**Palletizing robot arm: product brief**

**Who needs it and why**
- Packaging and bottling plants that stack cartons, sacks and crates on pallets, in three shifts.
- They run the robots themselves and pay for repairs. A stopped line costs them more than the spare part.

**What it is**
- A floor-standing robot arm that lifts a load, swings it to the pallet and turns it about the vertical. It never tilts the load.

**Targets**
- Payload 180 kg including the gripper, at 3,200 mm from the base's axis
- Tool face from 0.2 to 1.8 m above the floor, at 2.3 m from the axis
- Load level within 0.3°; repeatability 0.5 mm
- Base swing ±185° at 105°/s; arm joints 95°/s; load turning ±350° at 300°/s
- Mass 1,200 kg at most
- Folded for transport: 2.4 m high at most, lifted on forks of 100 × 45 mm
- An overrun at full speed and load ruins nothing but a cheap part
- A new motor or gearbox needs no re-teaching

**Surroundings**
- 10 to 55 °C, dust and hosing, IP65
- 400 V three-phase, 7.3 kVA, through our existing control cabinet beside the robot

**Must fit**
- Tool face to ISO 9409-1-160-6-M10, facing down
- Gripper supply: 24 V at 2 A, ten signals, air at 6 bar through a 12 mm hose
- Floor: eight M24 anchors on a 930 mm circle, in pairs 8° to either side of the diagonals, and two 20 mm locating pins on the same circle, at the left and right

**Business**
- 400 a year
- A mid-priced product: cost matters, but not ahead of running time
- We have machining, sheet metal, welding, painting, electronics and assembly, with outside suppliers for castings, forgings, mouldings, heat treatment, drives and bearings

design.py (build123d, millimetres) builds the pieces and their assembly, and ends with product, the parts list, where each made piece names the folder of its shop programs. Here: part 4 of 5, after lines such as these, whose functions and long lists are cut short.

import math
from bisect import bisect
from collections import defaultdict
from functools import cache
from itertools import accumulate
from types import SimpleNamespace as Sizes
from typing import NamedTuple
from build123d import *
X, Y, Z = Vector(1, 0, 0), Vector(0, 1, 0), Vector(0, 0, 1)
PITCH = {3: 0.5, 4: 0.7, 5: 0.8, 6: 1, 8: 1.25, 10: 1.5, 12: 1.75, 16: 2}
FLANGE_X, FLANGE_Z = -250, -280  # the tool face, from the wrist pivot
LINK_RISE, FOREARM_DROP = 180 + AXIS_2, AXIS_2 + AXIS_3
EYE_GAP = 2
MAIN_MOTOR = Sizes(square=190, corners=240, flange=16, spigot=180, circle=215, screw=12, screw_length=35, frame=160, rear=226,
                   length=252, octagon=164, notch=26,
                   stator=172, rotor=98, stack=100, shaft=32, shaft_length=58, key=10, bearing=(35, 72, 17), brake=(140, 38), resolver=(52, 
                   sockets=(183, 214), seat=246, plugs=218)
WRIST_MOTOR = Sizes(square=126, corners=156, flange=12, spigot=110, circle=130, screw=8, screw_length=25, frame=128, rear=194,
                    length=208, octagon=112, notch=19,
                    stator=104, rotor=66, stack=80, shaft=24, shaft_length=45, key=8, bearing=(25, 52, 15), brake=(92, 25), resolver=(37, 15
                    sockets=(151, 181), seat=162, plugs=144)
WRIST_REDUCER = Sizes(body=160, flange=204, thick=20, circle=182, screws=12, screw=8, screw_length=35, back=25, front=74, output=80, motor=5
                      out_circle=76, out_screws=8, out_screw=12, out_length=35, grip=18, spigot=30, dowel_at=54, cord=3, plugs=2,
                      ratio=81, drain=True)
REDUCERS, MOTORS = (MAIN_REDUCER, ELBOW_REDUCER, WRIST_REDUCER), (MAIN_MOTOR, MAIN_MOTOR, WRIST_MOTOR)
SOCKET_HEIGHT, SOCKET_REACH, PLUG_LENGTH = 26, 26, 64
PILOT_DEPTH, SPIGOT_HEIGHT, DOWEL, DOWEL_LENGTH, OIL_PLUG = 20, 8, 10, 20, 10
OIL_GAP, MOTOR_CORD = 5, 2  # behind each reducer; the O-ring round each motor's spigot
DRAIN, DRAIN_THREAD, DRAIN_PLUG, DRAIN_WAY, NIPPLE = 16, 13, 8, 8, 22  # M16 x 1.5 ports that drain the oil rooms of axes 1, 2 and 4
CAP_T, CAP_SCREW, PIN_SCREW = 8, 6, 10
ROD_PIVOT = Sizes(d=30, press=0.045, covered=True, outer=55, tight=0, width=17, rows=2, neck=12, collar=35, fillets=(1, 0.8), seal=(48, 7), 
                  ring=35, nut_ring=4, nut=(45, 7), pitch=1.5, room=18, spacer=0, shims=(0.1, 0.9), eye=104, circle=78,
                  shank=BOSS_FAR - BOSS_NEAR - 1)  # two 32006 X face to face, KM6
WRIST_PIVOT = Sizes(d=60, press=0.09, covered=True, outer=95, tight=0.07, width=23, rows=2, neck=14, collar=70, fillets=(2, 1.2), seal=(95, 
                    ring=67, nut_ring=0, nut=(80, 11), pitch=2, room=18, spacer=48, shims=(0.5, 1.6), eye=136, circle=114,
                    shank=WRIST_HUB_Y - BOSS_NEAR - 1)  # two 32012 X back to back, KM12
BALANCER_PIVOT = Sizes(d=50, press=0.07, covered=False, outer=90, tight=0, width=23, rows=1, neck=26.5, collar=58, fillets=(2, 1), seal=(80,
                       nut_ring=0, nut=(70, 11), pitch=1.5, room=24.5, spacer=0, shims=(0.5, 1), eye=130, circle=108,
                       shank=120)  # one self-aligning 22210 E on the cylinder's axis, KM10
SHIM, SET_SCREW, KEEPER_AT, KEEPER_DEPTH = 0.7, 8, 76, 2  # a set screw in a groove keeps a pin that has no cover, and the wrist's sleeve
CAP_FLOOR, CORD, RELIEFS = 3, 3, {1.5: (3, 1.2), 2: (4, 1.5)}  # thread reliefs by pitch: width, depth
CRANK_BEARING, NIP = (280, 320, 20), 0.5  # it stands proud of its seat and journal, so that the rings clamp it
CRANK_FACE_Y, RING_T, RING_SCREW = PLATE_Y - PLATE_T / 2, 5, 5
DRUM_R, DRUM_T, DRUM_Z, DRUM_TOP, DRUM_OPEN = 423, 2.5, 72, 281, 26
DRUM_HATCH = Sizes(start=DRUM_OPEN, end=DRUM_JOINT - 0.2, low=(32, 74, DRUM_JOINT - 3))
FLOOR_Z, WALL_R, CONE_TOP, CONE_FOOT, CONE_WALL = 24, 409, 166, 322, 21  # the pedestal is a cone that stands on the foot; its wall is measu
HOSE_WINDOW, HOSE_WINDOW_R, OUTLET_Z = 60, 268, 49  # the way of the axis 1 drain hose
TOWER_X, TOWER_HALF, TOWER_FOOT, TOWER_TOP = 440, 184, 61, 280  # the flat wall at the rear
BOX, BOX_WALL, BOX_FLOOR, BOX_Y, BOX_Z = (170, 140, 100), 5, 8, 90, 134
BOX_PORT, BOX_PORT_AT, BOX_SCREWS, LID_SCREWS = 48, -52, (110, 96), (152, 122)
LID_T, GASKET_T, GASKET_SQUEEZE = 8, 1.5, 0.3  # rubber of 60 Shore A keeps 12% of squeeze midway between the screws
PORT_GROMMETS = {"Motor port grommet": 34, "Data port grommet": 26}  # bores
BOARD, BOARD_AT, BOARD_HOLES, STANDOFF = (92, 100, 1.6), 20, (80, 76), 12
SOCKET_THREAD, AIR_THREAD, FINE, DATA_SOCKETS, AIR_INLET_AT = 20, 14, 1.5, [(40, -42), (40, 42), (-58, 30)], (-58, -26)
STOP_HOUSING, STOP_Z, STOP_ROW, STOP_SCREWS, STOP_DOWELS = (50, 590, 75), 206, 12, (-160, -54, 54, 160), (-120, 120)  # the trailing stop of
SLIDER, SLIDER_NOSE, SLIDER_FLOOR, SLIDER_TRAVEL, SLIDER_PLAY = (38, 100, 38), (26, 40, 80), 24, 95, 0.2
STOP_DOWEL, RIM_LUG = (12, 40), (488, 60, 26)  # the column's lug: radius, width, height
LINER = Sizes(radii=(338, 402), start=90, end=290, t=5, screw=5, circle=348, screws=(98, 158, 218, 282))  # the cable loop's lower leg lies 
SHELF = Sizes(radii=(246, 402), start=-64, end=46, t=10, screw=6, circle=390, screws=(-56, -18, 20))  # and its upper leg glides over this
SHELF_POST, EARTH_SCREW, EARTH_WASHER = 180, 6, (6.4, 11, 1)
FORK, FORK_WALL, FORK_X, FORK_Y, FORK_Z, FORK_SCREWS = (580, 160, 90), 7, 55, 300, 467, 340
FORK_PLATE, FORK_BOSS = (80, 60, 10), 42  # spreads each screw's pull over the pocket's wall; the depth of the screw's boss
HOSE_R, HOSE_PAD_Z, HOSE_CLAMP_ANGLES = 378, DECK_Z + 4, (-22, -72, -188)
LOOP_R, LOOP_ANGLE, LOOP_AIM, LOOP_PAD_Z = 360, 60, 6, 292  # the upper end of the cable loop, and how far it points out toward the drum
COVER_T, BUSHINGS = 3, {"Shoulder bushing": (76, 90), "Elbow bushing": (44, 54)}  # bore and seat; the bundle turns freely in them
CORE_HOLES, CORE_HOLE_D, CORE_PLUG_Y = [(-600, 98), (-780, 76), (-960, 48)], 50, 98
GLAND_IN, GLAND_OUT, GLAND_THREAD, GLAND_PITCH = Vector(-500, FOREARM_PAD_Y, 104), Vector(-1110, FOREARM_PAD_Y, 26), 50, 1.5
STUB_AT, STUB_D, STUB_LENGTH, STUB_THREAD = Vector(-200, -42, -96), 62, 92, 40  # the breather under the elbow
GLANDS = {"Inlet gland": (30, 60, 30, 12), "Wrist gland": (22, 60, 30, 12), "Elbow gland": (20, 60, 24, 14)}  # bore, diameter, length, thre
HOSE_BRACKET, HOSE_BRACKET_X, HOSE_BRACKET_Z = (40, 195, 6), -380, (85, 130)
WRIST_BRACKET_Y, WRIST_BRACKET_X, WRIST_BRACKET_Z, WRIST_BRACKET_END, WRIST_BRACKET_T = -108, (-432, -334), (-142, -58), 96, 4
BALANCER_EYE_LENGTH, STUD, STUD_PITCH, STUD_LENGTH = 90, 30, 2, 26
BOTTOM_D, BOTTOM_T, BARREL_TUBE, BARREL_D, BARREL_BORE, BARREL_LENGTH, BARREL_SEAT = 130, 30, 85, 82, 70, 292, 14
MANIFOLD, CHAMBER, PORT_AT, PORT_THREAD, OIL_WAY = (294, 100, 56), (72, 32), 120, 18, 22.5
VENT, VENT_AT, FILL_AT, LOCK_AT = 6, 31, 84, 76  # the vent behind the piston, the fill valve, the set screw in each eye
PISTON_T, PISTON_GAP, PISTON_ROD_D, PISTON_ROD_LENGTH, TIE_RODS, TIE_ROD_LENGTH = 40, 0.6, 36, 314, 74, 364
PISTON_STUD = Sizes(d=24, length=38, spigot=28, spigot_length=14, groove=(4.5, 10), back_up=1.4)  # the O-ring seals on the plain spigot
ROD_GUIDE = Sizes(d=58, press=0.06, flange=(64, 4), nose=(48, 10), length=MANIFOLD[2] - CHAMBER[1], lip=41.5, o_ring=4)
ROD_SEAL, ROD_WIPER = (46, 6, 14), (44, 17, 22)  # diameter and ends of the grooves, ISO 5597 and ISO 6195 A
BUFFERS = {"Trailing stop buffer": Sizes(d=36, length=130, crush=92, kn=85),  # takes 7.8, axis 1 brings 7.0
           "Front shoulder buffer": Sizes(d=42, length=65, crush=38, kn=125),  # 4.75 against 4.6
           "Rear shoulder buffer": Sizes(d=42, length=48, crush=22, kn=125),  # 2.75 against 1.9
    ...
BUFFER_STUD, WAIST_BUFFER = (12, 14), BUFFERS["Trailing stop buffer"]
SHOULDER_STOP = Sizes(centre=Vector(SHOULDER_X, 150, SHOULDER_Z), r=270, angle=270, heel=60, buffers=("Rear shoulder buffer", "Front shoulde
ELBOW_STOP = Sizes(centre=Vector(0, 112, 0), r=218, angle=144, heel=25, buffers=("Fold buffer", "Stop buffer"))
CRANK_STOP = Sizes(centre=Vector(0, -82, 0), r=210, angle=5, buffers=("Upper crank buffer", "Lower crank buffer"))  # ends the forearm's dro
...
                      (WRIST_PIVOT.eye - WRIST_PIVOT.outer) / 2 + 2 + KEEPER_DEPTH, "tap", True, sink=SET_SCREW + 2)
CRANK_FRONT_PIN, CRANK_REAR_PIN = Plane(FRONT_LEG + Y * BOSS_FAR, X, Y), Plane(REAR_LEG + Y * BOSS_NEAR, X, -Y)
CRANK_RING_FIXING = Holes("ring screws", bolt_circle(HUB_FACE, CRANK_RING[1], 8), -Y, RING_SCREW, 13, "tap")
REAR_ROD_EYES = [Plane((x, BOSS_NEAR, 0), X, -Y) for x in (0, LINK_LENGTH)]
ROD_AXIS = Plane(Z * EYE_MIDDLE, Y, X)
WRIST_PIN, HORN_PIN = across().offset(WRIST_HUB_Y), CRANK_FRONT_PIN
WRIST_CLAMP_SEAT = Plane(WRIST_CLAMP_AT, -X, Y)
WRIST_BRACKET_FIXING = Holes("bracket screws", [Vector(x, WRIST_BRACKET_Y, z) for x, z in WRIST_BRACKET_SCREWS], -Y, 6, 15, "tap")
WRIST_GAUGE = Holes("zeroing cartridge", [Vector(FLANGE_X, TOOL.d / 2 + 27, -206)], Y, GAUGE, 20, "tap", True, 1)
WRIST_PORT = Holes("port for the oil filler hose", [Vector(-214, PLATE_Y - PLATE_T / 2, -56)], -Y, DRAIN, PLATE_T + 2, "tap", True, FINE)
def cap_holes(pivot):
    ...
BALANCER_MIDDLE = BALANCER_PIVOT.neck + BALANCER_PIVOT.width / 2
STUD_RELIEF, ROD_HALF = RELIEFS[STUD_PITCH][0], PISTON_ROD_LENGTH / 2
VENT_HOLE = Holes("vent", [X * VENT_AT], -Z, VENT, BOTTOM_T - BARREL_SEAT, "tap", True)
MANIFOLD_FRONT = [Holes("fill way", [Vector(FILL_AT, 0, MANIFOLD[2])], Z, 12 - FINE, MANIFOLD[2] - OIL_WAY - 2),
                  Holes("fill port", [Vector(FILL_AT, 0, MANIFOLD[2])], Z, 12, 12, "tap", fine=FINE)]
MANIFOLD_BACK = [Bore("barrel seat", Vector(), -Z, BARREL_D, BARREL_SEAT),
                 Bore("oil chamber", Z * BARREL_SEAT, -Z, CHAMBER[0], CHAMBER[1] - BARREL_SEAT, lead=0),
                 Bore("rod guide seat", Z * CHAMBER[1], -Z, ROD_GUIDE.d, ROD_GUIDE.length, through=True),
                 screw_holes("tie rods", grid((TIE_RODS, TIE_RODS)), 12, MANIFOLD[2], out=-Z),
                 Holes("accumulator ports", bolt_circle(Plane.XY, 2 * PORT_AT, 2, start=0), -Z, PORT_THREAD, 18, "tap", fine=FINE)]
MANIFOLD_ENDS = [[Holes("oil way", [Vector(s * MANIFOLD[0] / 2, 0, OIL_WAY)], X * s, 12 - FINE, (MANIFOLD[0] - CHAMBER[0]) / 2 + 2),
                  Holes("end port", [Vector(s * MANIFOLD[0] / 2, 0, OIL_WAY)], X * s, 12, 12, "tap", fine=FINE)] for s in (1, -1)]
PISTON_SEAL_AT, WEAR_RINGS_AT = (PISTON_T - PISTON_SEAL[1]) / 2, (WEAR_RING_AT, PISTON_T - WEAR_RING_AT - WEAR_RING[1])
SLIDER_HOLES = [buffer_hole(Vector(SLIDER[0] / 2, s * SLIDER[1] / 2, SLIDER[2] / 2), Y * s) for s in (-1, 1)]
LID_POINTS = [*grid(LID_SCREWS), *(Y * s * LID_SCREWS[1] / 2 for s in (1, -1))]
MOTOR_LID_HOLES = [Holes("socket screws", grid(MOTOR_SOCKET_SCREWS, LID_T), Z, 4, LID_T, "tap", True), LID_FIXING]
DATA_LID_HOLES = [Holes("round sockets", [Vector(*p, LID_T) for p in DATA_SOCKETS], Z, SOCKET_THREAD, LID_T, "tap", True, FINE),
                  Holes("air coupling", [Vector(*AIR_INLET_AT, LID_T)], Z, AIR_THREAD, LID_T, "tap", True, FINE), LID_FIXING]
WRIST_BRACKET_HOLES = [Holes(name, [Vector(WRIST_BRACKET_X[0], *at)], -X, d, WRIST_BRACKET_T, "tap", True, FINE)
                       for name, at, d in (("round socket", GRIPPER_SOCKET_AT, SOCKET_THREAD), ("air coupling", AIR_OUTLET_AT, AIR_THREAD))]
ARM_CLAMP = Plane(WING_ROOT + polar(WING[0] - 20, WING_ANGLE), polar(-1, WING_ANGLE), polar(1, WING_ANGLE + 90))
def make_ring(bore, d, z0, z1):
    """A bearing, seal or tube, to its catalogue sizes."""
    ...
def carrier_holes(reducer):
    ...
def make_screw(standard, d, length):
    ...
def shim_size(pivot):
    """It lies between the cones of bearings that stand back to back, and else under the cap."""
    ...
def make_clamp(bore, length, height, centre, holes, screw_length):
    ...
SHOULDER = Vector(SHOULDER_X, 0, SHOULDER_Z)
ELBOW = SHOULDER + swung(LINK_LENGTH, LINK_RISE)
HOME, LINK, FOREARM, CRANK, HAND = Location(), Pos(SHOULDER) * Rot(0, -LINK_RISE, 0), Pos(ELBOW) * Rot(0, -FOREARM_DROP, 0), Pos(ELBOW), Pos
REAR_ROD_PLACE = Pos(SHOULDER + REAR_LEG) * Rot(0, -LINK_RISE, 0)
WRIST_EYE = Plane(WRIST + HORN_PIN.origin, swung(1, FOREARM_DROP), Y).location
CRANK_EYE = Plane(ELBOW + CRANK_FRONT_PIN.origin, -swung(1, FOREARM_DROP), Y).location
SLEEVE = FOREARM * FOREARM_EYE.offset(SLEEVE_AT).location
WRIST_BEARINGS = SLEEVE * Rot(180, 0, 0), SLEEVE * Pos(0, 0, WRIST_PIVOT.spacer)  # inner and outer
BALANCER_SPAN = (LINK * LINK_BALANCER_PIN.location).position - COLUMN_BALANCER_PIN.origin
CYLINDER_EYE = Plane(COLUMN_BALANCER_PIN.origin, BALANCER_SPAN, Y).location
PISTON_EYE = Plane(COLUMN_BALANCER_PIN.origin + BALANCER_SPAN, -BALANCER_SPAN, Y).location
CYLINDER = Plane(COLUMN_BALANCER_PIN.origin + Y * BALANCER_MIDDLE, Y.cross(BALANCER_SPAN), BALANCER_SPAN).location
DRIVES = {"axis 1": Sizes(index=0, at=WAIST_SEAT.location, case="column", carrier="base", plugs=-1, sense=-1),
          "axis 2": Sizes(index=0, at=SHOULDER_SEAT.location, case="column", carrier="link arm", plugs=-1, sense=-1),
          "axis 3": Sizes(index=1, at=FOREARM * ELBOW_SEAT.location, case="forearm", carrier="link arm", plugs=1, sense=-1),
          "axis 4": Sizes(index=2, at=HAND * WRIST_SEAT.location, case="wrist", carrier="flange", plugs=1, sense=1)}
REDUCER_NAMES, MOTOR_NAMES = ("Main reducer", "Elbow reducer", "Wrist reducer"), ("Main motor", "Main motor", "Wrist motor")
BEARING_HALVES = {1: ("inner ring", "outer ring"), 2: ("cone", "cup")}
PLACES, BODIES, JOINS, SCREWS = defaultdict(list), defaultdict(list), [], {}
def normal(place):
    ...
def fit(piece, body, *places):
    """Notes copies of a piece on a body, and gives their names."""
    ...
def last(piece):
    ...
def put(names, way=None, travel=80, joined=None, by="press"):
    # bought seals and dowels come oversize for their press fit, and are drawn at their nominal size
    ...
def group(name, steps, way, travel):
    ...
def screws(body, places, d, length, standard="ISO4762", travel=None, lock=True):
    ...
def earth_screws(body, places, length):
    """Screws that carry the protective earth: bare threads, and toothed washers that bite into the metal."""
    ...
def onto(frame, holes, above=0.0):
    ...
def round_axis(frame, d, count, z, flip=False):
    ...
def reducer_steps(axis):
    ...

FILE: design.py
def carrier_screws(axis):
    drive = DRIVES[axis]
    reducer = REDUCERS[drive.index]
    return screws(drive.carrier, round_axis(drive.at, reducer.out_circle, reducer.out_screws, reducer.output + reducer.grip),
                  reducer.out_screw, reducer.out_length)


def motor_steps(axis, oil_plugs=True, path=None):
    drive = DRIVES[axis]
    reducer, motor, name, body, out = REDUCERS[drive.index], MOTORS[drive.index], MOTOR_NAMES[drive.index], drive.case, -normal(drive.at)
    at = drive.at * Pos(0, 0, -reducer.motor)
    sockets = [at * Plane((motor.octagon / 2, 0, -z), Y * drive.plugs, X).location for z in motor.sockets]
    plugs = [socket * Plane((SOCKET_REACH, 0, SOCKET_HEIGHT), Y, X).location for socket in sockets]
    unit = [*fit(f"{name} stator", body, at), *fit(f"{name} rotor", f"{axis} rotor", at),
            *(copy for piece in ("housing", "end shield", "brake", "resolver") for copy in fit(f"{name} {piece}", body, at)),
            *fit(f"{name} bearing", body, at * Pos(0, 0, -3), at * Pos(0, 0, -motor.frame)), *fit(f"{name} socket", body, *sockets)]
    JOINS.append([unit[1], drive.gears[0], "press"])
    drive.motor, drive.leads = unit[:2], [plug * Pos(0, 0, PLUG_LENGTH) for plug in plugs]
    drive.sockets, drive.plug_copies = unit[-2:], fit("Power plug", body, plugs[0]) + fit("Resolver plug", body, plugs[1])
    steps = [put(fit("Oil plug", body, *onto(drive.at, motor_seat(Plane.XY, reducer, motor)[2])), out, 15)] if oil_plugs else []
    return [*steps, put(fit(f"{name} O-ring", body, at * Pos(0, 0, 0.4 * MOTOR_CORD)), out, 10), {"put": unit, "path": path} if path else put(unit, out, 300),
            screws(body, round_axis(at, motor.circle, 4, -motor.flange, True), motor.screw, motor.screw_length), put(drive.plug_copies, normal(plugs[0]), 12)]


def set_screw(body, tip, length):
    return put(fit(f"Set screw M8x{length}, thread lock", body, tip * Pos(0, 0, length)), normal(tip), 40)


def pin_steps(pin, pivot, body, at, housing, keeper=None):
    """A pin is pressed into its boss, and kept by a cover screwed onto its back end, or by a set screw."""
    steps = [put(fit(pin, body, at), normal(at), pivot.shank + 10, housing)]
    if keeper:
        steps.append(set_screw(body, keeper, 20))
    else:
        back = at * Pos(0, 0, -pivot.shank - 1) * Rot(180, 0, 0)
        steps += [put(fit("Pin cover", body, back), normal(back), 20), screws(body, [back * Pos(0, 0, CAP_T)], PIN_SCREW, 25, "ISO10642")]
    return steps


def seal_step(size, pivot, body, at, eye):
    return put(fit(f"{size} pivot seal", body, at * Pos(0, 0, EYE_GAP)), -normal(at), 20, eye)


def pivot_steps(size, pivot, pin_body, eye_body, at):
    """With the eye over its pin: two tapered roller bearings face to face or a spherical one, the shim that sets the cap's grip, the locknut and the cap."""
    out, travel = normal(at), eye_end(pivot) + 10
    first, end = (at * Pos(0, 0, z) for z in (pivot.neck, journal_end(pivot)))
    inner, outer = BEARING_HALVES[pivot.rows]
    steps = [put(fit(f"{size} bearing {inner}", pin_body, place) + fit(f"{size} bearing {outer}", eye_body, place), out, travel)
             for place in (first, end * Rot(180, 0, 0))[:pivot.rows]]
    if pivot.nut_ring:
        steps.append(put(fit(f"{size} nut ring", pin_body, end), out, 40))
    return [*steps, put(fit(f"{size} bearing shim", eye_body, end), out, 40), *closing_steps(size, pivot, pin_body, eye_body, at)]


def closing_steps(size, pivot, pin_body, eye_body, at):
    out, cap = normal(at), at * Pos(0, 0, eye_end(pivot))
    return [put(fit(f"{size} locknut", pin_body, at * Pos(0, 0, journal_end(pivot) + pivot.nut_ring)), out, 40),
            put(fit(f"{size} bearing cap", eye_body, cap), out, 40), screws(eye_body, onto(cap, cap_holes(pivot)), CAP_SCREW, 20, "ISO10642")]


def wrist_cup_step(place):
    """The cup is pressed into the bare forearm until it meets the sleeve, with the eye's other face on a ring anvil."""
    return put(fit("Large bearing cup", "forearm", place), normal(place), 60, "Forearm-1")


def wrist_cone_step(place):
    """The cone is greased and laid into its own cup, large end outward; it slides on the shaft."""
    return put(fit("Large bearing cone", "wrist", place), normal(place), 60)


HOLDS = {}


def clamp_steps(hold, piece, clamp, body, at):
    steps = [put(fit(piece, body, at), normal(at), 10), screws(body, round_axis(at, clamp.holes, 2, clamp.height), 6, clamp.screw_length)]
    HOLDS[hold] = {"by": last(piece), "at": (at * Pos(0, 0, clamp.centre)).position, "along": Plane(at).x_dir}
    return steps


def buffer_steps(body, frame, stop):
    return [put(fit(piece, body, frame * seat.location), normal(frame * seat.location), 20) for piece, seat in zip(stop.buffers, buffer_seats(stop))]


def drum_screws(holes):
    return [screws("base", standing(hole, DRUM_T), 6, 12, "ISO7380") for hole in holes]


def base_steps():
    slider, liner, shelf = Pos(TOWER_X + SLIDER_PLAY / 2, 0, STOP_Z + SLIDER_FLOOR), Pos(0, 0, FLOOR_Z), Pos(0, 0, FLOOR_Z + SHELF_POST)
    buffers = [place for hole in SLIDER_HOLES for place in onto(slider, hole)]
    grommets = [copy for piece, seat in zip(PORT_GROMMETS, BOX_SEATS) for copy in fit(piece, "base", seat.location * Pos(BOX_PORT_AT, 0, -20))]
    spacers = [DATA_BOX.location * Pos(p) for p in grid(BOARD_HOLES, BOX_FLOOR, BOARD_AT)]
    return [put(fit("Base frame", "base", HOME)),
            *(step for hold, seat in zip(("entry", "floor"), FLOOR_CLAMPS) for step in clamp_steps(hold, "Loop clamp", LOOP_CLAMP, "base", seat.location)),
            *earth_screws("base", standing(BASE_EARTH[1]), 12), put(fit("Drain plug", "base", *standing(OIL_OUTLET)), X, 15),
            put(fit("Hose nipple", "base", Plane((WALL_R - 5, 0, OUTLET_Z), z_dir=-X).location), -X, 15),
            put(fit("Loop liner", "base", liner), Z, 300), screws("base", onto(liner, glide_holes(LINER)), LINER.screw, 16, "ISO10642"),
            put(fit("Shelf post", "base", *standing(SHELF_FIXING)), Z, 20),
            put(fit("Loop shelf", "base", shelf), Z, 100), screws("base", onto(shelf, glide_holes(SHELF)), SHELF.screw, 20, "ISO10642"),
            put(fit("Base drum", "base", HOME), Z, 250), *drum_screws(DRUM_SCREWS),
            put(grommets, X, 30, "Base frame-1"), put(fit("Wall gasket", "base", *(seat.offset(-GASKET_SQUEEZE / 2).location for seat in BOX_SEATS)), X, 20),
            put(fit("Junction box", "base", MOTOR_BOX.location, DATA_BOX.location), X),
            *earth_screws("base", standing(BOX_FIXING, BOX_FLOOR + GASKET_T - GASKET_SQUEEZE), 20),
            put(fit("Board spacer", "base", *spacers), X, 120), put(fit("Resolver board", "base", BOARD_PLACE), X, 120),
            screws("base", [p * Pos(0, 0, STANDOFF + BOARD[2]) for p in spacers], 4, 8),
            put(fit("Trailing stop dowel", "base", *standing(STOP_FIXING[1], -STOP_DOWEL[1] / 2)), X, 30, "Base frame-1"),
            *group("trailing stop", [put(fit("Trailing stop", "trailing stop", slider)),
                                     *(put(fit("Trailing stop buffer", "trailing stop", b), normal(b), 20) for b in buffers)], X, 60),
            put(fit("Trailing stop housing", "base", Pos(TOWER_X, 0, STOP_Z)), X), screws("base", standing(STOP_FIXING[0], STOP_HOUSING[0]), 12, 70)]


def column_steps():
    bench = [put(fit("Rotating column", "column", HOME)), *reducer_steps("axis 1"),
             *clamp_steps("deck", "Loop clamp", LOOP_CLAMP, "column", DECK_CLAMP.location),
             *(step for k, seat in enumerate(RIM_CLAMPS) for step in clamp_steps(f"rim{k + 1}", "Hose clamp", HOSE_CLAMP, "column", seat.location)),
             *pin_steps("Rod pin", ROD_PIVOT, "column", COLUMN_PIN.location, "Rotating column-1"),
             *pin_steps("Counterbalance pin", BALANCER_PIVOT, "column", COLUMN_BALANCER_PIN.location, "Rotating column-1",
                        *standing(COLUMN_KEEPER, -COLUMN_KEEPER.depth)), *buffer_steps("column", HOME, SHOULDER_STOP),
             *(put(fit(piece, "column", *standing(port)), port.out, 15) for piece, (_, port) in zip(("Drain plug", "Drain plug", "Breather valve"), SHOULDER_OIL))]
    past_barrel = [Z * 170, X * 40, Z * 300]
    return [*group("column", bench, Z, 300), carrier_screws("axis 1"), *motor_steps("axis 1", path=past_barrel), *reducer_steps("axis 2"),
            *motor_steps("axis 2", oil_plugs=False), put(fit("Zeroing cartridge", "column", *standing(WAIST_GAUGE)), Z, 30)]


def fork_steps():
    steps = []
    for holes, angle in zip(FORK_FIXING, (180, 0)):
        steps += [put(fit("Fork pocket", "column", Pos(FORK_X, holes.points[0].Y, FORK_Z) * Rot(0, 0, angle)), holes.out),
                  *(put(fit("Fork pocket plate", "column", Plane(p + holes.out * FORK_WALL, X, holes.out).location), X * way, 170)
                    for p, way in zip(holes.points, (-1, 1))),
                  screws("column", standing(holes, FORK_WALL + FORK_PLATE[2]), 16, 40, travel=FORK[1] + 40)]
    return steps


def link_steps():
    bench = [put(fit("Link arm", "link arm", LINK)),
             *pin_steps("Counterbalance pin", BALANCER_PIVOT, "link arm", LINK * LINK_BALANCER_PIN.location, "Link arm-1",
                        *onto(LINK, LINK_KEEPER, -LINK_KEEPER.depth)),
             *(put(fit("Zeroing cartridge", "link arm", place), normal(place), 30) for place in onto(LINK, ELBOW_GAUGE)),
             *clamp_steps("link", "Hose clamp", HOSE_CLAMP, "link arm", LINK * LINK_CLAMP_SEAT.location), *earth_screws("link arm", onto(LINK, LINK_EARTH[1]), 12)]
    return [*group("link arm", bench, Y, 200), carrier_screws("axis 2"), put(fit("Zeroing cartridge", "column", *standing(SHOULDER_GAUGE)), X, 30)]


def forearm_steps():
    face, glands = CRANK * RING_FACE.location, onto(FOREARM, GLAND_HOLES) + onto(FOREARM, ELBOW_GLAND_HOLE)
    crank = [put(fit("Elbow crank", "crank", CRANK)), *pin_steps("Rod pin", ROD_PIVOT, "crank", CRANK * CRANK_FRONT_PIN.location, "Elbow crank-1"),
             *pin_steps("Rod pin", ROD_PIVOT, "crank", CRANK * CRANK_REAR_PIN.location, "Elbow crank-1"), *buffer_steps("crank", CRANK, CRANK_STOP),
             put(fit("Crank bearing outer ring", "crank", face) + fit("Crank bearing inner ring", "forearm", face), -Y, 40)]
    JOINS.append(["Crank bearing outer ring-1", "Elbow crank-1", "press"])
    # the journal is a transition fit; crank and bearing go on at 50 C, which opens the bore by 0.1
    bench = [put(fit("Forearm", "forearm", FOREARM)), put(fit("Wrist sleeve", "forearm", SLEEVE), Y, 100, "Forearm-1"),
             set_screw("forearm", *onto(FOREARM, SLEEVE_KEEPER, -SLEEVE_KEEPER.depth), 20),
             *(wrist_cup_step(place) for place in WRIST_BEARINGS), wrist_cone_step(WRIST_BEARINGS[0]),
             seal_step("Large", WRIST_PIVOT, "forearm", FOREARM * FOREARM_EYE.location, "Forearm-1"), *reducer_steps("axis 3"),
             *buffer_steps("forearm", FOREARM, ELBOW_STOP),
             *group("crank", crank, -Y, 80), put(fit("Hub ring", "forearm", FOREARM * RING_FACE.location), -Y, 20),
             screws("forearm", onto(FOREARM, HUB_RING_FIXING, NIP + RING_T), RING_SCREW, 16, "ISO10642"),
             put(fit("Crank ring", "crank", face), -Y, 20),
             screws("crank", onto(CRANK, CRANK_RING_FIXING, NIP + RING_T), RING_SCREW, 16, "ISO10642"), *motor_steps("axis 3"),
             put(fit("Hose bracket", "forearm", FOREARM), Y, 20), screws("forearm", onto(FOREARM, BRACKET_FIXING, HOSE_BRACKET[2]), 8, 20),
             *clamp_steps("arm", "Forearm clamp", FOREARM_CLAMP, "forearm", FOREARM * ARM_CLAMP.location),
             put(fit("Breather", "forearm", *onto(FOREARM, STUB_HOLE)), -Z, 40)]
    for (piece, size), place in zip(GLANDS.items(), glands):
        bench.append(put(fit(piece, "forearm", place), normal(place), 40))
        HOLDS[piece.split()[0].lower()] = {"by": last(piece), "at": (place * Pos(0, 0, (size[2] - size[3]) / 2)).position, "along": normal(place)}
    return [*group("forearm", bench, -Y, 120), carrier_screws("axis 3")]


def wrist_steps():
    socket, air = (onto(HAND, holes)[0] for holes in WRIST_BRACKET_HOLES)
    # the frame is warmed to 120 C for its shaft, and the forearm to 80 C for sleeve and cups
    bench = [put(fit("Wrist frame", "wrist", HAND)), *pin_steps("Wrist shaft", WRIST_PIVOT, "wrist", HAND * WRIST_PIN.location, "Wrist frame-1"),
             *pin_steps("Rod pin", ROD_PIVOT, "wrist", HAND * HORN_PIN.location, "Wrist frame-1"), *reducer_steps("axis 4"),
             put(fit("Tool flange", "flange", HAND * Pos(FLANGE_X, 0, FLANGE_Z)), -Z),
             carrier_screws("axis 4"), *motor_steps("axis 4"), put(fit("Zeroing cartridge", "wrist", *onto(HAND, WRIST_GAUGE)), Y, 30),
             put(fit("Drain plug", "wrist", *onto(HAND, WRIST_PORT)), -Y, 15),
             put(fit("Wrist bracket", "wrist", HAND), -X), screws("wrist", onto(HAND, WRIST_BRACKET_FIXING, WRIST_BRACKET_T), 6, 16),
             put(fit("Round socket", "wrist", socket), -X, 30), put(fit("Air coupling", "wrist", air), -X, 30),
             *clamp_steps("hand", "Wrist clamp", WRIST_CLAMP, "wrist", HAND * WRIST_CLAMP_SEAT.location)]
    return [*group("wrist", bench, -Y, 200), put(fit("Wrist spacer", "wrist", SLEEVE), Y, 100),
            put(fit("Large bearing shim", "wrist", SLEEVE * Pos(0, 0, WRIST_PIVOT.spacer - SHIM)), Y, 60), wrist_cone_step(WRIST_BEARINGS[1]),
            *closing_steps("Large", WRIST_PIVOT, "wrist", "forearm", FOREARM * FOREARM_EYE.location)]


def rod_steps():
    low, high = (REAR_ROD_PLACE * eye.location for eye in REAR_ROD_EYES)
    rear = [put(fit("Rear rod", "rear rod", REAR_ROD_PLACE)), *(seal_step("Rod", ROD_PIVOT, "rear rod", eye, "Rear rod-1") for eye in (low, high))]
    along = swung(1, FOREARM_DROP)
    front = [put(fit("Front rod tube", "front rod", WRIST_EYE * ROD_AXIS.location)),
             put(fit("Wrist rod eye", "front rod", WRIST_EYE), -along, 100, "Front rod tube-1", "glue"),
             put(fit("Crank rod eye", "front rod", CRANK_EYE), along, 100, "Front rod tube-1", "glue"),
             seal_step("Rod", ROD_PIVOT, "front rod", WRIST_EYE, "Wrist rod eye-1"), seal_step("Rod", ROD_PIVOT, "front rod", CRANK_EYE, "Crank rod eye-1")]
    return [*group("rear rod", rear, -Y, 200), *pivot_steps("Rod", ROD_PIVOT, "column", "rear rod", low),
            *pivot_steps("Rod", ROD_PIVOT, "crank", "rear rod", high),
            *group("front rod", front, Y, 100), *pivot_steps("Rod", ROD_PIVOT, "wrist", "front rod", WRIST_EYE),
            *pivot_steps("Rod", ROD_PIVOT, "crank", "front rod", CRANK_EYE)]

def counterbalance_steps():
    ahead, barrel = normal(CYLINDER), BALANCER_EYE_LENGTH + BOTTOM_T - BARREL_SEAT
    manifold = CYLINDER * Pos(0, 0, barrel + BARREL_LENGTH - BARREL_SEAT)
    piston = CYLINDER * Pos(0, 0, BALANCER_SPAN.length - BALANCER_EYE_LENGTH - PISTON_ROD_LENGTH - PISTON_T)
    gauge, relief = (onto(manifold, end[1])[0] for end in MANIFOLD_ENDS)
    plunger = [put(fit("Piston rod", "piston", piston * Pos(0, 0, PISTON_T + ROD_HALF))),
               {"put": fit("Piston rod O-ring", "piston", piston * Pos(0, 0, PISTON_T - PISTON_STUD.groove[0] - (CORD + 1) / 2)), "in_place": "opened"},
               {"put": fit("Back-up ring", "piston", piston * Pos(0, 0, PISTON_T - PISTON_STUD.groove[1])), "in_place": "opened"},
               put(fit("Piston", "piston", piston), -ahead, 40),
               {"put": fit("Piston seal", "piston", piston * Pos(0, 0, PISTON_SEAL_AT)), "in_place": "opened"},
               {"put": fit("Piston guide band", "piston", *(piston * Pos(0, 0, z) for z in WEAR_RINGS_AT)), "in_place": "opened"}]
    tube = [put(fit("Cylinder barrel", "cylinder", CYLINDER * Pos(0, 0, barrel))),
            {"put": fit("Barrel O-ring", "cylinder", *(CYLINDER * Pos(0, 0, barrel + z) for z in (BARREL_SEAT / 2, BARREL_LENGTH - BARREL_SEAT / 2))),
             "in_place": "opened"}]
    guide = manifold * Pos(0, 0, CHAMBER[1])
    rings = {"Piston rod seal": Pos(0, 0, ROD_SEAL[2]) * Rot(180, 0, 0), "Piston rod wiper": Pos(0, 0, ROD_WIPER[1]), "Rod guide O-ring": Pos(0, 0, ROD_GUIDE.o_ring)}
    bush = [put(fit("Rod guide", "cylinder", guide)), *({"put": fit(piece, "cylinder", guide * at), "in_place": "opened"} for piece, at in rings.items())]
    JOINS.append(["Rod guide-1", "Manifold-1", "press"])
    head = [put(fit("Manifold", "cylinder", manifold)), *group("rod guide", bush, -ahead, 70)]
    bench = [put(fit("Cylinder bottom", "cylinder", CYLINDER * Pos(0, 0, BALANCER_EYE_LENGTH))), *group("barrel", tube, ahead, 30),
             *group("piston", plunger, ahead, 300), *group("manifold", head, ahead, 200),
             put(fit("Tie rod", "cylinder", *(CYLINDER * Pos(p) for p in grid((TIE_RODS, TIE_RODS), BALANCER_EYE_LENGTH + TIE_ROD_LENGTH))), ahead, 380),
             put(fit("Tie rod nut", "cylinder", *(manifold * Pos(p) for p in grid((TIE_RODS, TIE_RODS), MANIFOLD[2]))), ahead, 25),
             put(fit("Accumulator", "cylinder", *onto(manifold, MANIFOLD_BACK[-1])), -ahead, 20),
             put(fit("Pressure gauge", "cylinder", Plane(gauge.position, ahead, normal(gauge)).location), normal(gauge), 20),
             put(fit("Bursting disc", "cylinder", relief), normal(relief), 20),
             put(fit("Fill valve", "cylinder", *onto(manifold, MANIFOLD_FRONT[1])), ahead, 20),
             put(fit("Vent filter", "cylinder", *onto(CYLINDER * Pos(0, 0, BALANCER_EYE_LENGTH), VENT_HOLE)), -ahead, 20)]
    for body, eye, way in (("cylinder", CYLINDER_EYE, -ahead), ("piston", PISTON_EYE, ahead)):
        bench += [put(fit("Counterbalance eye", body, eye), way, 40), seal_step("Counterbalance", BALANCER_PIVOT, body, eye, last("Counterbalance eye")),
                  set_screw(body, eye * Pos(LOCK_AT, 0, BALANCER_MIDDLE + STUD / 2), 10)]
    return [*group("counterbalance", bench, Y, 200), *pivot_steps("Counterbalance", BALANCER_PIVOT, "column", "cylinder", CYLINDER_EYE),
            *pivot_steps("Counterbalance", BALANCER_PIVOT, "link arm", "piston", PISTON_EYE)]


def cover_steps():
    """What closes drum, link arm and forearm once the cable set is in."""
    steps = [put(fit("Drum hatch", "base", HOME), polar(1, (DRUM_HATCH.start + DRUM_HATCH.end) / 2), 60), *drum_screws(DRUM_HATCH_SCREWS)]
    for piece, bushing, (plane, _), holes in zip(("Shoulder cover", "Elbow cover"), BUSHINGS, LINK_OPENINGS, COVER_FIXING):
        halves = [LINK * plane.location * Rot(0, 0, angle) for angle in (0, 180)]
        bench = [put(fit(bushing, "link arm", halves[0])), *(put(fit(piece, "link arm", half), Plane(half).y_dir, 60) for half in halves)]
        steps += [*group(piece.lower(), bench, Y, 20), screws("link arm", onto(LINK, holes, COVER_T), 6, 16)]
    return [*steps, put(fit("Link arm hatch", "link arm", LINK * LINK_OPENINGS[2][0].location), Y, 20),
            screws("link arm", onto(LINK, COVER_FIXING[2], COVER_T), 6, 16),
            put(fit("Core plug", "forearm", *(FOREARM * across(x, z).offset(CORE_PLUG_Y).location for x, z in CORE_HOLES)), Y, 20, "Forearm-1")]


def lid_steps():
    motor = [put(fit("Motor box lid", "base", MOTOR_LID)), put(fit("Motor cable socket", "base", MOTOR_LID * Pos(0, 0, LID_T)), X, 40),
             screws("base", onto(MOTOR_LID, MOTOR_LID_HOLES[0], 3), 4, 8)]
    data = [put(fit("Data box lid", "base", DATA_LID)),
            *(put(fit(piece, "base", *onto(DATA_LID, holes)), X, 30) for piece, holes in zip(("Round socket", "Air coupling"), DATA_LID_HOLES))]
    return [put(fit("Box gasket", "base", *(lid * Pos(0, 0, GASKET_SQUEEZE / 2 - GASKET_T) for lid in (MOTOR_LID, DATA_LID))), X, 20),
            *group("motor lid", motor, X, 40), *group("data lid", data, X, 40),
            screws("base", [lid * Pos(p + Z * LID_T) for lid in (MOTOR_LID, DATA_LID) for p in LID_POINTS], 5, 20)]


BOARD_PLACE = DATA_BOX.location * Pos(BOARD_AT, 0, BOX_FLOOR + STANDOFF)
MOTOR_LID, DATA_LID = (box.location * Pos(0, 0, BOX[2] + GASKET_T - GASKET_SQUEEZE) for box in (MOTOR_BOX, DATA_BOX))
# Base and column are joined in a turn-over fixture, foot up, so that the axis 1 carrier's screws are driven from above; here they stand upright.
ORDER = [*base_steps(), *column_steps(), *link_steps(), *fork_steps(), *forearm_steps(), *wrist_steps(), *rod_steps(), *cover_steps(),
         *counterbalance_steps(), *lid_steps()]


# ================================================================ parts list
ORANGE, BLACK, STEEL, ZINC = "#f07d12 paint", "#1c1d1f paint", "steel", "zinc steel"
IRON, CAST_ALUMINIUM, ALUMINIUM, ACETAL = "ductile iron", "aluminium A356", "aluminium 6061-T6", "acetal (POM)"
ALLOY, SHEET, PLATE, C45, S355 = "alloy steel 42CrMo4", "steel DC01", "mild steel S235", "steel C45", "structural steel S355"
# The iron is GJS-500-7, and the alloy steel is bought quenched and tempered.
# The foundry heat-treats the cast aluminium to T6, which is no step of its route
MADE = {"Base frame": (IRON, BLACK), "Base drum": (SHEET, BLACK), "Drum hatch": (SHEET, BLACK),
        "Loop liner": (ACETAL, "white plastic"), "Loop shelf": (ACETAL, "white plastic"),
        "Junction box": (CAST_ALUMINIUM, BLACK), "Box gasket": ("rubber NBR", "black rubber"),
        "Wall gasket": ("rubber NBR", "black rubber"), "Motor box lid": (ALUMINIUM, BLACK),
        "Data box lid": (ALUMINIUM, BLACK), "Resolver board": ("FR4", "green"), "Trailing stop": (ALLOY, "blackened steel"),
        "Trailing stop housing": (C45, "blackened steel"),
        "Rotating column": (IRON, ORANGE), "Fork pocket": (S355, BLACK), "Fork pocket plate": (PLATE, "blackened steel"),
        "Link arm": (IRON, ORANGE), "Shoulder cover": (SHEET, ORANGE),
        "Elbow cover": (SHEET, ORANGE), "Link arm hatch": (SHEET, BLACK), "Forearm": (CAST_ALUMINIUM, "#2a2b25 paint"), "Hose bracket": (PLATE, ZINC),
        "Elbow crank": (CAST_ALUMINIUM, ORANGE),
        "Hub ring": (PLATE, ORANGE), "Crank ring": (PLATE, ORANGE), "Rear rod": (CAST_ALUMINIUM, ORANGE), "Wrist rod eye": (CAST_ALUMINIUM, ORANGE),
        "Crank rod eye": (CAST_ALUMINIUM, ORANGE),
        "Wrist frame": (CAST_ALUMINIUM, ORANGE), "Wrist bracket": (PLATE, ZINC), "Tool flange": (ALLOY, STEEL), "Rod pin": (ALLOY, STEEL),
        "Counterbalance pin": (ALLOY, STEEL), "Wrist shaft": (ALLOY, STEEL),
        "Wrist spacer": (C45, STEEL), "Rod bearing cap": (ALUMINIUM, ORANGE), "Large bearing cap": (ALUMINIUM, ORANGE), "Pin cover": (ALUMINIUM, ORANGE),
        "Rod nut ring": (C45, STEEL), "Wrist sleeve": (C45, STEEL),
        "Counterbalance eye": (IRON, BLACK), "Counterbalance bearing cap": (ALUMINIUM, BLACK), "Rod guide": ("phosphor bronze", "bronze"),
        "Cylinder bottom": (C45, BLACK), "Cylinder barrel": (S355, BLACK), "Manifold": (IRON, BLACK), "Piston": (IRON, STEEL), "Piston rod": (ALLOY, "chrome")}
# A servo motor is named by its stall torque, which the drives' rated torques follow from at 85%. It gives its power at 3000 rpm (19 and 9 N m), and runs
# to 4500 rpm; the axes' speeds are top speeds, which take 3660 to 4050 rpm.
MOTOR_TYPES = {"Main motor": ("AC servo motor 400 V 6 kW 27 N m with 24 V brake 60 N m, resolver, thermistor and shaft seal",
                              (4200, 2200, 10500, 6200, 3000, 250, 280, 90)),
               "Wrist motor": ("AC servo motor 400 V 2.8 kW 11 N m with 24 V brake 13 N m, resolver, thermistor and shaft seal",
                               (1500, 850, 3300, 2300, 900, 120, 130, 90))}
# The main reducer is of the wide kind, 476 across its flange. Its bearings must be rated for a tilting moment of 20 kN m in work and 39 kN m in an
# emergency stop, as units of that size are; the robot puts 18 and 27 kN m on them.
REDUCER_TYPES = {"Main reducer": ("cycloidal reducer size 700, ratio 231, 7000 N m", (43000, 40000, 900, 3200, 250, 13000, 4000)),
                 "Elbow reducer": ("cycloidal reducer size 380, ratio 231, 3700 N m", (16000, 15000, 700, 1300, 110, 4500, 1500)),
                 "Wrist reducer": ("cycloidal reducer size 80, ratio 81, 780 N m", (4300, 3600, 300, 330, 40, 950, 350))}


def thread(d, pitch, z0, z1, male=True):
    return {"male": male, "d": d, "pitch": pitch, "from": [0, 0, z0], "to": [0, 0, z1]}


def bought(name, finish, material, grams, *threads):
    return {"bought": name, "finish": finish, "material": material, "grams": grams, **({"threads": list(threads)} if threads else {})}


def o_ring_size(d, cord):
    return round(d - 1.6 * cord), cord


def parts_list():
    pieces = {name: {"folder": name.lower().replace(" ", "_"), "material": material, "finish": finish} for name, (material, finish) in MADE.items()}
    pieces |= {name: {"bought": f"{standard} M{d}x{length}", "finish": ORANGE if standard == "ISO10642" else "blackened steel"}
               for name, (standard, d, length) in SCREWS.items()}
    for (name, (unit, grams)), motor in zip(MOTOR_TYPES.items(), (MAIN_MOTOR, WRIST_MOTOR)):
        pieces[f"{name} O-ring"] = {"bought": f"ORING {motor.spigot}x{MOTOR_CORD}"}
        looks = {"housing": (BLACK, "aluminium"), "end shield": (BLACK, "aluminium"), "stator": ("copper", STEEL), "rotor": (STEEL, STEEL),
                 "brake": (ZINC, STEEL), "resolver": ("brass", STEEL),
                 "bearing": (STEEL, STEEL), "socket": ("nickel", "zinc")}
        pieces |= {f"{name} {piece}": bought(unit, *look, g) for (piece, look), g in zip(looks.items(), grams)}
        pieces[f"{name} socket"]["threads"] = [{"male": True, "d": 23, "pitch": 1, "from": [SOCKET_REACH - 12, 0, SOCKET_HEIGHT],
                                                "to": [SOCKET_REACH, 0, SOCKET_HEIGHT]}]
    for (name, (unit, grams)), reducer in zip(REDUCER_TYPES.items(), REDUCERS):
        looks = {"case": (STEEL if reducer is WRIST_REDUCER else BLACK, STEEL), "carrier": (STEEL, STEEL), "input gear": (STEEL, STEEL),
                 "bearing": (STEEL, STEEL), "lip seal": ("black rubber", "rubber NBR"),
                 "cycloid disc": (STEEL, STEEL), "crankshaft": (STEEL, STEEL)}
        pieces |= {f"{name} {piece}": bought(unit, *look, g) for (piece, look), g in zip(looks.items(), grams)}
        holes = carrier_holes(reducer)
        pieces[f"{name} carrier"]["threads"] = [{"male": False, "d": holes.d, "pitch": holes.pitch, "from": p, "to": p - Z * holes.depth} for p in holes.points]
        if reducer.drain:
            top = reducer.output + SPIGOT_HEIGHT
            pieces[f"{name} carrier"]["threads"].append(thread(DRAIN, FINE, top, top - DRAIN_THREAD, False))
        pieces[f"{name} O-ring"] = {"bought": "ORING {}x{}".format(*o_ring_size(reducer.body, reducer.cord))}
    for size, pivot, bearing, nut, grams in (("Rod", ROD_PIVOT, "tapered roller bearing 32006 X", "KM6", 170),
                                             ("Large", WRIST_PIVOT, "tapered roller bearing 32012 X", "KM12", 590),
                                             ("Counterbalance", BALANCER_PIVOT, "spherical roller bearing 22210 E", "KM10", 610)):
        pieces |= {f"{size} bearing {half}": bought(bearing, STEEL, STEEL, grams * share) for half, share in zip(BEARING_HALVES[pivot.rows], (0.7, 0.3))}
        pieces[f"{size} locknut"] = bought(f"locknut {nut}, set with thread lock", STEEL, STEEL, round(pivot.nut[0] * pivot.nut[1] / 5.5),
                                           thread(pivot.d, pivot.pitch, 0, pivot.nut[1], False))
        pieces[f"{size} bearing shim"] = bought("shim ring {:.0f}x{:.0f}, {} to {} in steps of 0.025, chosen at assembly".format(*shim_size(pivot), *pivot.shims),
                                                STEEL, STEEL, round(pivot.outer / 19))
        pieces[f"{size} pivot seal"] = bought(f"radial shaft seal {pivot.collar}x{pivot.seal[0]}x{pivot.seal[1]}", "black rubber", "rubber NBR", 15)
    for name, clamp in CLAMPS.items():
        pieces[name] = bought(f"split pipe clamp DIN 3015-1, bore {clamp.bore}, {clamp.height} high", "black plastic", "PA6", clamp.height * 2)
    for name, size in GLANDS.items():
        pieces[name] = bought(f"split cable gland M{GLAND_THREAD}x{GLAND_PITCH} for a bundle of {size[0]}", "black plastic", "PA6", size[1] + size[2],
                              thread(GLAND_THREAD, GLAND_PITCH, 0, -size[3]))
    for name, bore in PORT_GROMMETS.items():
        pieces[name] = bought(f"split rubber multi-cable grommet {BOX_PORT}, for a bundle of {bore}", "black rubber", "rubber NBR", 25)
    for name, size in BUFFERS.items():
        pieces[name] = bought(f"crash buffer {size.d}x{size.length} with M{BUFFER_STUD[0]} stud, {size.kn} kN over {size.crush} mm", ZINC, STEEL,
                              round(size.length * (size.d / 18) ** 2), thread(BUFFER_STUD[0], PITCH[BUFFER_STUD[0]], 0, -BUFFER_STUD[1]))
    for name, (bore, seat) in BUSHINGS.items():
        pieces[name] = bought(f"split nylon cable bushing {bore}x{seat}", "black plastic", "PA6", seat // 2)
    return pieces | {
        "Crank bearing inner ring": bought("sealed four-point thin-section bearing 280x320x20", STEEL, STEEL, 1100),
        "Crank bearing outer ring": bought("sealed four-point thin-section bearing 280x320x20", STEEL, STEEL, 1200),
        "Front rod tube": bought("carbon fibre tube 50x44", "#55544f paint", "carbon fibre", 850),
        "Dowel": bought(f"diamond locating pin {DOWEL}x{DOWEL_LENGTH}, hardened", STEEL, STEEL, 11),
        "Earth lock washer": bought("toothed lock washer DIN 6798 M6", ZINC, STEEL, 0.5),
        "Trailing stop dowel": {"bought": "ISO2338 {}x{}".format(*STOP_DOWEL)},
        "Shelf post": bought(f"hexagon spacer M6x{SHELF_POST}, male and female", ZINC, STEEL, 120, thread(6, PITCH[6], 0, -10),
                             thread(6, PITCH[6], SHELF_POST, SHELF_POST - 14, False)),
        "Drain plug": bought("magnetic taper plug DIN 906 M16x1.5", ZINC, STEEL, 10, thread(DRAIN, FINE, 0, -DRAIN_PLUG)),
        "Hose nipple": bought("hose fitting with union nut, taper M16x1.5, for 12 mm hose", "nickel", "brass", 30, thread(DRAIN, FINE, 3, -DRAIN_PLUG)),
        **{f"Set screw M8x{length}, thread lock": {"bought": f"ISO4026 M8x{length}"} for length in (10, 20)},
        "Piston rod O-ring": {"bought": "ORING {}x{}".format(*o_ring_size(PISTON_STUD.spigot, CORD))},
        "Back-up ring": bought("cut back-up ring for O-ring 23x3, PTFE", "white plastic", "PTFE", 0.6) | {"flexible": True},
        "Tie rod": {"bought": f"ROD M12x{TIE_ROD_LENGTH}"},  # grade 8.8; rods, nuts and all studs are set with thread lock, the piston at 250 N m
        "Tie rod nut": {"bought": "ISO4032 M12"},
        "Piston seal": bought("hydraulic piston seal 70x60, polyurethane, 400 bar, for a groove 8 wide", "blue rubber", "TPU", 8),
        "Piston guide band": bought("guide tape 4x1.55, PTFE with bronze, cut for bore 70", "brown plastic", "PTFE", 4) | {"flexible": True},
        "Rod guide O-ring": {"bought": "ORING {}x{}".format(*o_ring_size(ROD_GUIDE.d, CORD))},
        "Barrel O-ring": {"bought": "ORING {}x{}".format(*o_ring_size(BARREL_D, CORD))},
        "Piston rod seal": bought("hydraulic rod seal 36x46, polyurethane, 400 bar, for a groove 8 wide", "blue rubber", "TPU", 5),
        "Piston rod wiper": bought("rod wiper 36x44x5, polyurethane", "blue rubber", "TPU", 3),
        "Accumulator": bought("diaphragm accumulator 1.4 l, 210 bar, nitrogen at 63 bar, with sealing ring", BLACK, STEEL, 4200,
                              thread(PORT_THREAD, FINE, 0, -12)),
        "Pressure gauge": bought("pressure gauge 50 mm, 250 bar, with sealing ring", "stainless steel", "stainless steel 304", 120, thread(12, FINE, 0, -10)),
        "Fill valve": bought("test coupling M12x1.5 with check valve and sealing ring, 400 bar", ZINC, STEEL, 55, thread(12, FINE, 0, -10)),
        "Vent filter": bought("sintered vent filter M6", "brass", "brass", 4, thread(VENT, PITCH[VENT], 0, -6)),
        "Bursting disc": bought("bursting disc plug M12x1.5, 200 bar, with sealing ring", ZINC, STEEL, 30, thread(12, FINE, 0, -10)),
        "Oil plug": bought("screw plug DIN 908 M10x1 with sealing ring", ZINC, STEEL, 8, thread(OIL_PLUG, 1, 0, -8)),
        "Core plug": bought("core plug DIN 443, 50", BLACK, "aluminium", 12),
        "Zeroing cartridge": bought("gauge cartridge M12x1 with cap", ZINC, STEEL, 35, thread(GAUGE, 1, 0, -20)),
        "Breather": bought("breather filter M40x1.5", "black plastic", "PA6", 140, thread(STUB_THREAD, GLAND_PITCH, 0, -26)),
        "Breather valve": bought("gearbox breather valve M16x1.5, opens at 0.2 bar, with sealing ring", "brass", "brass", 40, thread(DRAIN, FINE, 0, -DRAIN_PLUG)),
        "Board spacer": bought("hexagon spacer M4x12, male and female", "brass", "brass", 4, thread(4, PITCH[4], 0, -7),
                               thread(4, PITCH[4], STANDOFF, STANDOFF - 9, False)),
        "Power plug": bought("M23 power plug with screen clamp, 8 poles, 630 V 28 A", "nickel", "zinc", 120, thread(23, 1, -10, 0, False)),
        "Resolver plug": bought("M23 signal plug, 12 poles", "nickel", "zinc", 110, thread(23, 1, -10, 0, False)),
        "Round socket": bought("M23 panel socket with O-ring, 12 poles", "nickel", "zinc", 60, thread(SOCKET_THREAD, FINE, 0, -8)),
        "Air coupling": bought("bulkhead air coupling for 12 mm hose", "nickel", "brass", 50, thread(AIR_THREAD, FINE, 0, -8)),
        "Motor cable socket": bought("heavy-duty panel socket size 16 B, modular, 24 poles, two earth terminals and four screen clamps, 690 V 40 A",
                                     "grey paint", "aluminium", 320)}


# ================================================================ cable set
# The set is made and tested on the bench with all its plugs, and is changed whole: they pass each port and gland hole one after the other.
# All supplies and drivers are in the control cabinet, whose stop circuit cuts the drives and drops the brakes; the cables end at the base's sockets.
#   motors 1 to 3: a 400 V inverter each, 18 A, 52 A for 1 s   motor cable socket, 3 x 4 mm2 screened and an earth wire, power plug
#   motor 4:       a 400 V inverter, 7 A, 19 A for 1 s         motor cable socket, 3 x 1 mm2 screened and an earth wire, power plug
#   brakes:        24 V from the brake outputs, 1.4 and 0.7 A  2 x 0.75 mm2 beside each motor's cable, through the same plug's three-hole seal
#   board:         24 V, 0.3 A, fused at 0.5 A                 data socket, with two RS-422 pairs; it makes its own 5 V and 3.3 V
#   resolvers:     7 V, 8 kHz and thermistor inputs, J1 to J4  four twisted and screened pairs each, resolver plug
#   zeroing gauge: 24 V and two inputs, J6                     gauge socket
#   gripper:       24 V, 2 A, ten signals, air at 6 bar        from socket and coupling on the base to those on the wrist
#   earth:         from the motor cable socket to a screw in the base's and the link arm's casting; the boxes by toothed washers under their screws;
#                  column, forearm and wrist through their motors
#   screens:       the motor cables' in clamps on the socket's frame and on the plugs' earth; the resolver cables' through the board's spacers to its box
DATA_PINS, GAUGE_PINS = ("+24V", "TX+", "RX+", "GND", "TX-", "RX-"), ("VIN", "GAUGE1", "GND", "GAUGE2")
GRIPPER_PINS = ("TOOL 24V", "TOOL 0V", *(f"TOOL {k}" for k in range(1, 11)))
COLOURS = "white brown green yellow grey pink blue red black violet orange turquoise".split()
CONDUIT, MOTOR_CABLE_D = "conduit 40", {4: 10.6, 1: 6.8}


def resolver_pins(axis):
    return "EXC+", f"SIN{axis}+", f"COS{axis}+", f"TEMP{axis}", "SCREEN", "EXC-", f"SIN{axis}-", f"COS{axis}-", "GND", "SCREEN"


def place_of(copy):
    piece, number = copy.rsplit("-", 1)
    return PLACES[piece][int(number) - 1]


def behind(copy, by, panel=None, depth=8, aside=0):
    """The end of a cable or hose at the back of a panel socket or coupling."""
    end = {"by": by, "at": (place_of(copy) * Pos(aside, 0, -depth)).position, "out": -normal(place_of(copy))}
    return end | ({"on": panel, "drawn": copy, "keyed": "coded inserts"} if panel else {"on": copy})


def on_arm(place, *points):
    return [(place * Pos(p)).position for p in points]


def covered(cover, *via):
    return {"via": list(via), "cover": cover}


def cable_set():
    ends = {"motors": behind("Motor cable socket-1", "heavy-duty 30", "Motor box lid-1", 12, -24) | {"amps": 40, "mm2": 6},
            "earth": {"on": "Cap screw M6x12-1", "by": "ring M6", "at": place_of("Cap screw M6x12-1").position, "out": polar(1, -15), "row": Z},
            "link earth": {"on": "Cap screw M6x12-2", "by": "ring M6", "at": place_of("Cap screw M6x12-2").position, "out": swung(1, LINK_RISE + 20), "row": Y},
            "data": behind("Round socket-2", "M23 12", "Data box lid-1"), "gauge": behind("Round socket-3", "M23 12", "Data box lid-1"),
            "tool in": behind("Round socket-4", "M23 12", "Data box lid-1"), "tool out": behind("Round socket-1", "M23 12", "Wrist bracket-1"),
            "air in": behind("Air coupling-2", "fitting"), "air out": behind("Air coupling-1", "fitting"),
            **{f"J{k}": {"board": "Resolver board-1", "ref": f"J{k}", "keyed": "numbered sleeves"} for k in range(1, 7)}}
    cables = [{"kind": "2x1+10x0.25 robot cable", "d": 8.5, "from": "tool in", "to": "tool out",
               "cores": [[net, str(k + 1), str(k + 1), COLOURS[k] + (" 1 mm2" if k < 2 else " 0.25 mm2"), 2 if k < 2 else 0.1]
                         for k, net in enumerate(GRIPPER_PINS)]},
              {"kind": "PA hose 12x9", "d": 12, "from": "air in", "to": "air out"}]
    earths = [["PE", "motors.25", "earth.1", "4 mm2 green-yellow flex"], ["PE", "motors.26", "link earth.1", "4 mm2 green-yellow flex"]]
    for axis, drive in enumerate(DRIVES.values(), 1):
        for name, by, socket, plug, lead in zip(("power", "resolver"), ("M23 8", "M23 12"), drive.sockets, drive.plug_copies, drive.leads):
            ends[f"{name} {axis}"] = {"on": socket, "drawn": plug, "by": by, "at": lead.position, "out": normal(lead)}
        mm2, amps, brake = (4, 18, 1.4) if axis < 4 else (1, 7, 0.7)
        phases = [(f"U{axis}", "1", "black", amps), (f"V{axis}", "4", "brown", amps), (f"W{axis}", "3", "grey", amps)]
        pair = [(f"BRAKE{axis}+", "A", "red", brake), (f"BRAKE{axis}-", "B", "blue", brake)]
        cores = [[net, str(6 * axis - 5 + k), *rest] for k, (net, *rest) in enumerate(phases + pair)]
        colours = [*COLOURS[0:8:2], "screen", *COLOURS[1:8:2], "screen"]
        earths.append(["PE", f"motors.{6 * axis}", f"power {axis}.2", f"{mm2} mm2 green-yellow flex"])
        cables += [{"kind": f"3x{mm2} screened robot cable", "d": MOTOR_CABLE_D[mm2], "from": "motors", "to": f"power {axis}",
                    "cores": [*cores[:3], ["PE", str(26 + axis), "shell", "screen 0.5 mm2", 0]]},
                   {"kind": "2x0.75 robot cable", "from": "motors", "to": f"power {axis}", "cores": cores[3:]},
                   {"kind": "4x2x0.25 screened robot cable, twisted pairs, each screened", "d": 7.4, "from": f"J{axis}", "to": f"resolver {axis}",
                    "cores": [[net, str(k + 1), str(k + 1), colours[k], 0.05 * (net != "SCREEN")] for k, net in enumerate(resolver_pins(axis))]}]
    forks = {"data port": (DATA_BOX.from_local_coords((BOX_PORT_AT, 0, -8)), -X), "drum fork": (polar(350, 20, 82), Vector(-0.2, 1, -0.4)),
             "deck fork": (polar(LOOP_R - 16, 28, 322), Vector(0.35, -0.7, 0.6)),
             "motor 1": (Vector(160, 200, 550), Vector(-1, -0.3, 0)), "motor 2": (SHOULDER + swung(240, -32, -215), Vector(-1, -0.4, 0.3)),
             "motor 3": (ELBOW + Vector(-85, -205, -215), Vector(0, -0.85, 0.5))}
    loop = [*(polar(370, a, 49) for a in range(100, 161, 12)), polar(384, 177, 160), *(polar(392, a, 270) for a in range(160, 79, -16))]
    runs = [["entry", 136, "earth"], ["link", 100, "link earth"],
            covered("ties", "motors", 365, *(MOTOR_BOX.from_local_coords((BOX_PORT_AT, 0, z)) for z in (-8, -34)), Vector(335, 0, 122), "drum fork"),
            covered("twisted", "J5", 130, "data"), covered("twisted", "J6", 130, "gauge"), ["tool in", 120, "data port"], ["air in", 120, "data port"],
            *([f"J{k}", length, DATA_BOX.from_local_coords((5, 35 - 14 * k, 86)), "data port"] for k, length in enumerate((200, 200, 200, 212), 1)),
            covered("ties", "data port", 156, "drum fork", 119, "entry", 295, "floor"),
            # axis 1: a greased loop, loose in a wear spiral, which rolls along the drum's wall between liner and shelf. It bends on 7 diameters of its
            # thickest cable, and the stiff air hose keeps its upper leg from sagging.
            covered("spiral", "floor", 1515, *loop, "deck"), covered("braid", "deck", 215, "deck fork", 335, "rim1"),
            covered("ties", "deck fork", 410, Vector(310, 110, 450), Vector(260, 190, 540), "motor 1"),
            covered("sleeve", "motor 1", 128, "power 1"), ["motor 1", 135, "resolver 1"],
            covered("ties", "deck fork", 765, Vector(250, 10, 440), Vector(170, -120, 510), Vector(40, -200, 560), "motor 2"),
            covered("sleeve", "motor 2", 129, "power 2"), ["motor 2", 155, "resolver 2"],
            # axes 2 and 3: the bundle enters the link arm along each axis, loose in a bushing, and twists over the whole way between its clamps
            covered(CONDUIT, "rim1", 330, polar(HOSE_R, -47, 343), "rim2", 820, polar(390, -100, 340), polar(412, -125, 337), polar(414, -145, 337),
                    polar(395, -168, 340), "rim3",
                    1565, Vector(-355, 300, 345), Vector(-335, 470, 540), Vector(-350, 380, 725), *on_arm(LINK, (110, 215, 0), (400, 220, 0)), "link"),
            covered("spiral", "link", 1400, *on_arm(LINK, (900, 225, 0), (1140, 215, 0)),
                    *on_arm(FOREARM, (0, 325, 0), (-30, 440, 30), (-115, 480, 115), (-205, 420, 195)), "arm",
                    390, *on_arm(FOREARM, (-400, 185, 190), (-480, 195, 125)), "inlet"),
            covered("braid", "inlet", 590, *on_arm(FOREARM, (-420, 20, 100), (-270, 10, 90), (-185, 20, 20)), "elbow", 300,
                    ELBOW + Vector(-80, -70, -275), "motor 3"),
            covered("sleeve", "motor 3", 126, "power 3"), ["motor 3", 152, "resolver 3"],
            covered("braid", "inlet", 755, *on_arm(FOREARM, (-580, 20, 100), (-1040, 15, 35)), "wrist", 680,
                    *on_arm(HAND, (120, 280, 90), (-40, 250, -40)), "hand"),
            covered("sleeve", "hand", 335, *on_arm(HAND, (-320, 185, -45), (-335, 185, 30)), "power 4"),
            ["hand", 385, *on_arm(HAND, (-330, 200, -40), (-340, 195, 55)), "resolver 4"],
            ["hand", 260, *on_arm(HAND, (-350, 140, -75)), "tool out"], ["hand", 265, *on_arm(HAND, (-345, 135, -110)), "air out"]]
    wires = [*earths,
             *([net, f"{plug}.{k + 1}", f"{socket}.{k + 1}", f"AWG24 {COLOURS[k]}", 0.2]
               for plug, socket, pins in (("J5", "data", DATA_PINS), ("J6", "gauge", GAUGE_PINS)) for k, net in enumerate(pins))]
    return {"name": "Cable set", "after": last("Rod bearing cap"), "ends": ends,
            "holds": HOLDS | {name: {"at": at, "along": along} for name, (at, along) in forks.items()}, "runs": runs, "wires": wires, "cables": cables}


def drain_hose():
    """Leads the oil of axis 1 from the reducer's carrier to the plug in the rear wall."""
    ends = {name: {"on": copy, "by": "fitting", "at": (place_of(copy) * Pos(0, 0, NIPPLE)).position, "out": normal(place_of(copy))}
            for name, copy in (("outlet", "Hose nipple-1"), ("carrier", "Hose nipple-2"))}
    return {"name": "Drain hose", "after": "@column", "ends": ends, "runs": [["carrier", 430, Vector(60, 0, 68), Vector(HOSE_WINDOW_R, 0, 60), "outlet"]],
            "cables": [{"kind": "PA hose 12x9", "d": 12, "from": "carrier", "to": "outlet"}]}


if __name__ == "__main__":
    assembly = Compound(children=[
        *[at * make_ring(PORT_GROMMETS["Motor port grommet"], BOX_PORT + 2, -8, 8) for at in PLACES["Motor port grommet"]],  # Motor port grommet
        *[at * make_ring(PORT_GROMMETS["Data port grommet"], BOX_PORT + 2, -8, 8) for at in PLACES["Data port grommet"]],  # Data port grommet
        *[at * make_base_frame() for at in PLACES["Base frame"]],  # Base frame
        *[at * make_clamp(**vars(CLAMPS["Loop clamp"])) for at in PLACES["Loop clamp"]],  # Loop clamp
        *[at * make_screw("ISO4762", 6, 65) for at in PLACES["Cap screw M6x65, thread lock"]],  # Cap screw M6x65, thread lock
        *[at * make_base_drum() for at in PLACES["Base drum"]],  # Base drum
        *[at * make_drum_hatch() for at in PLACES["Drum hatch"]],  # Drum hatch
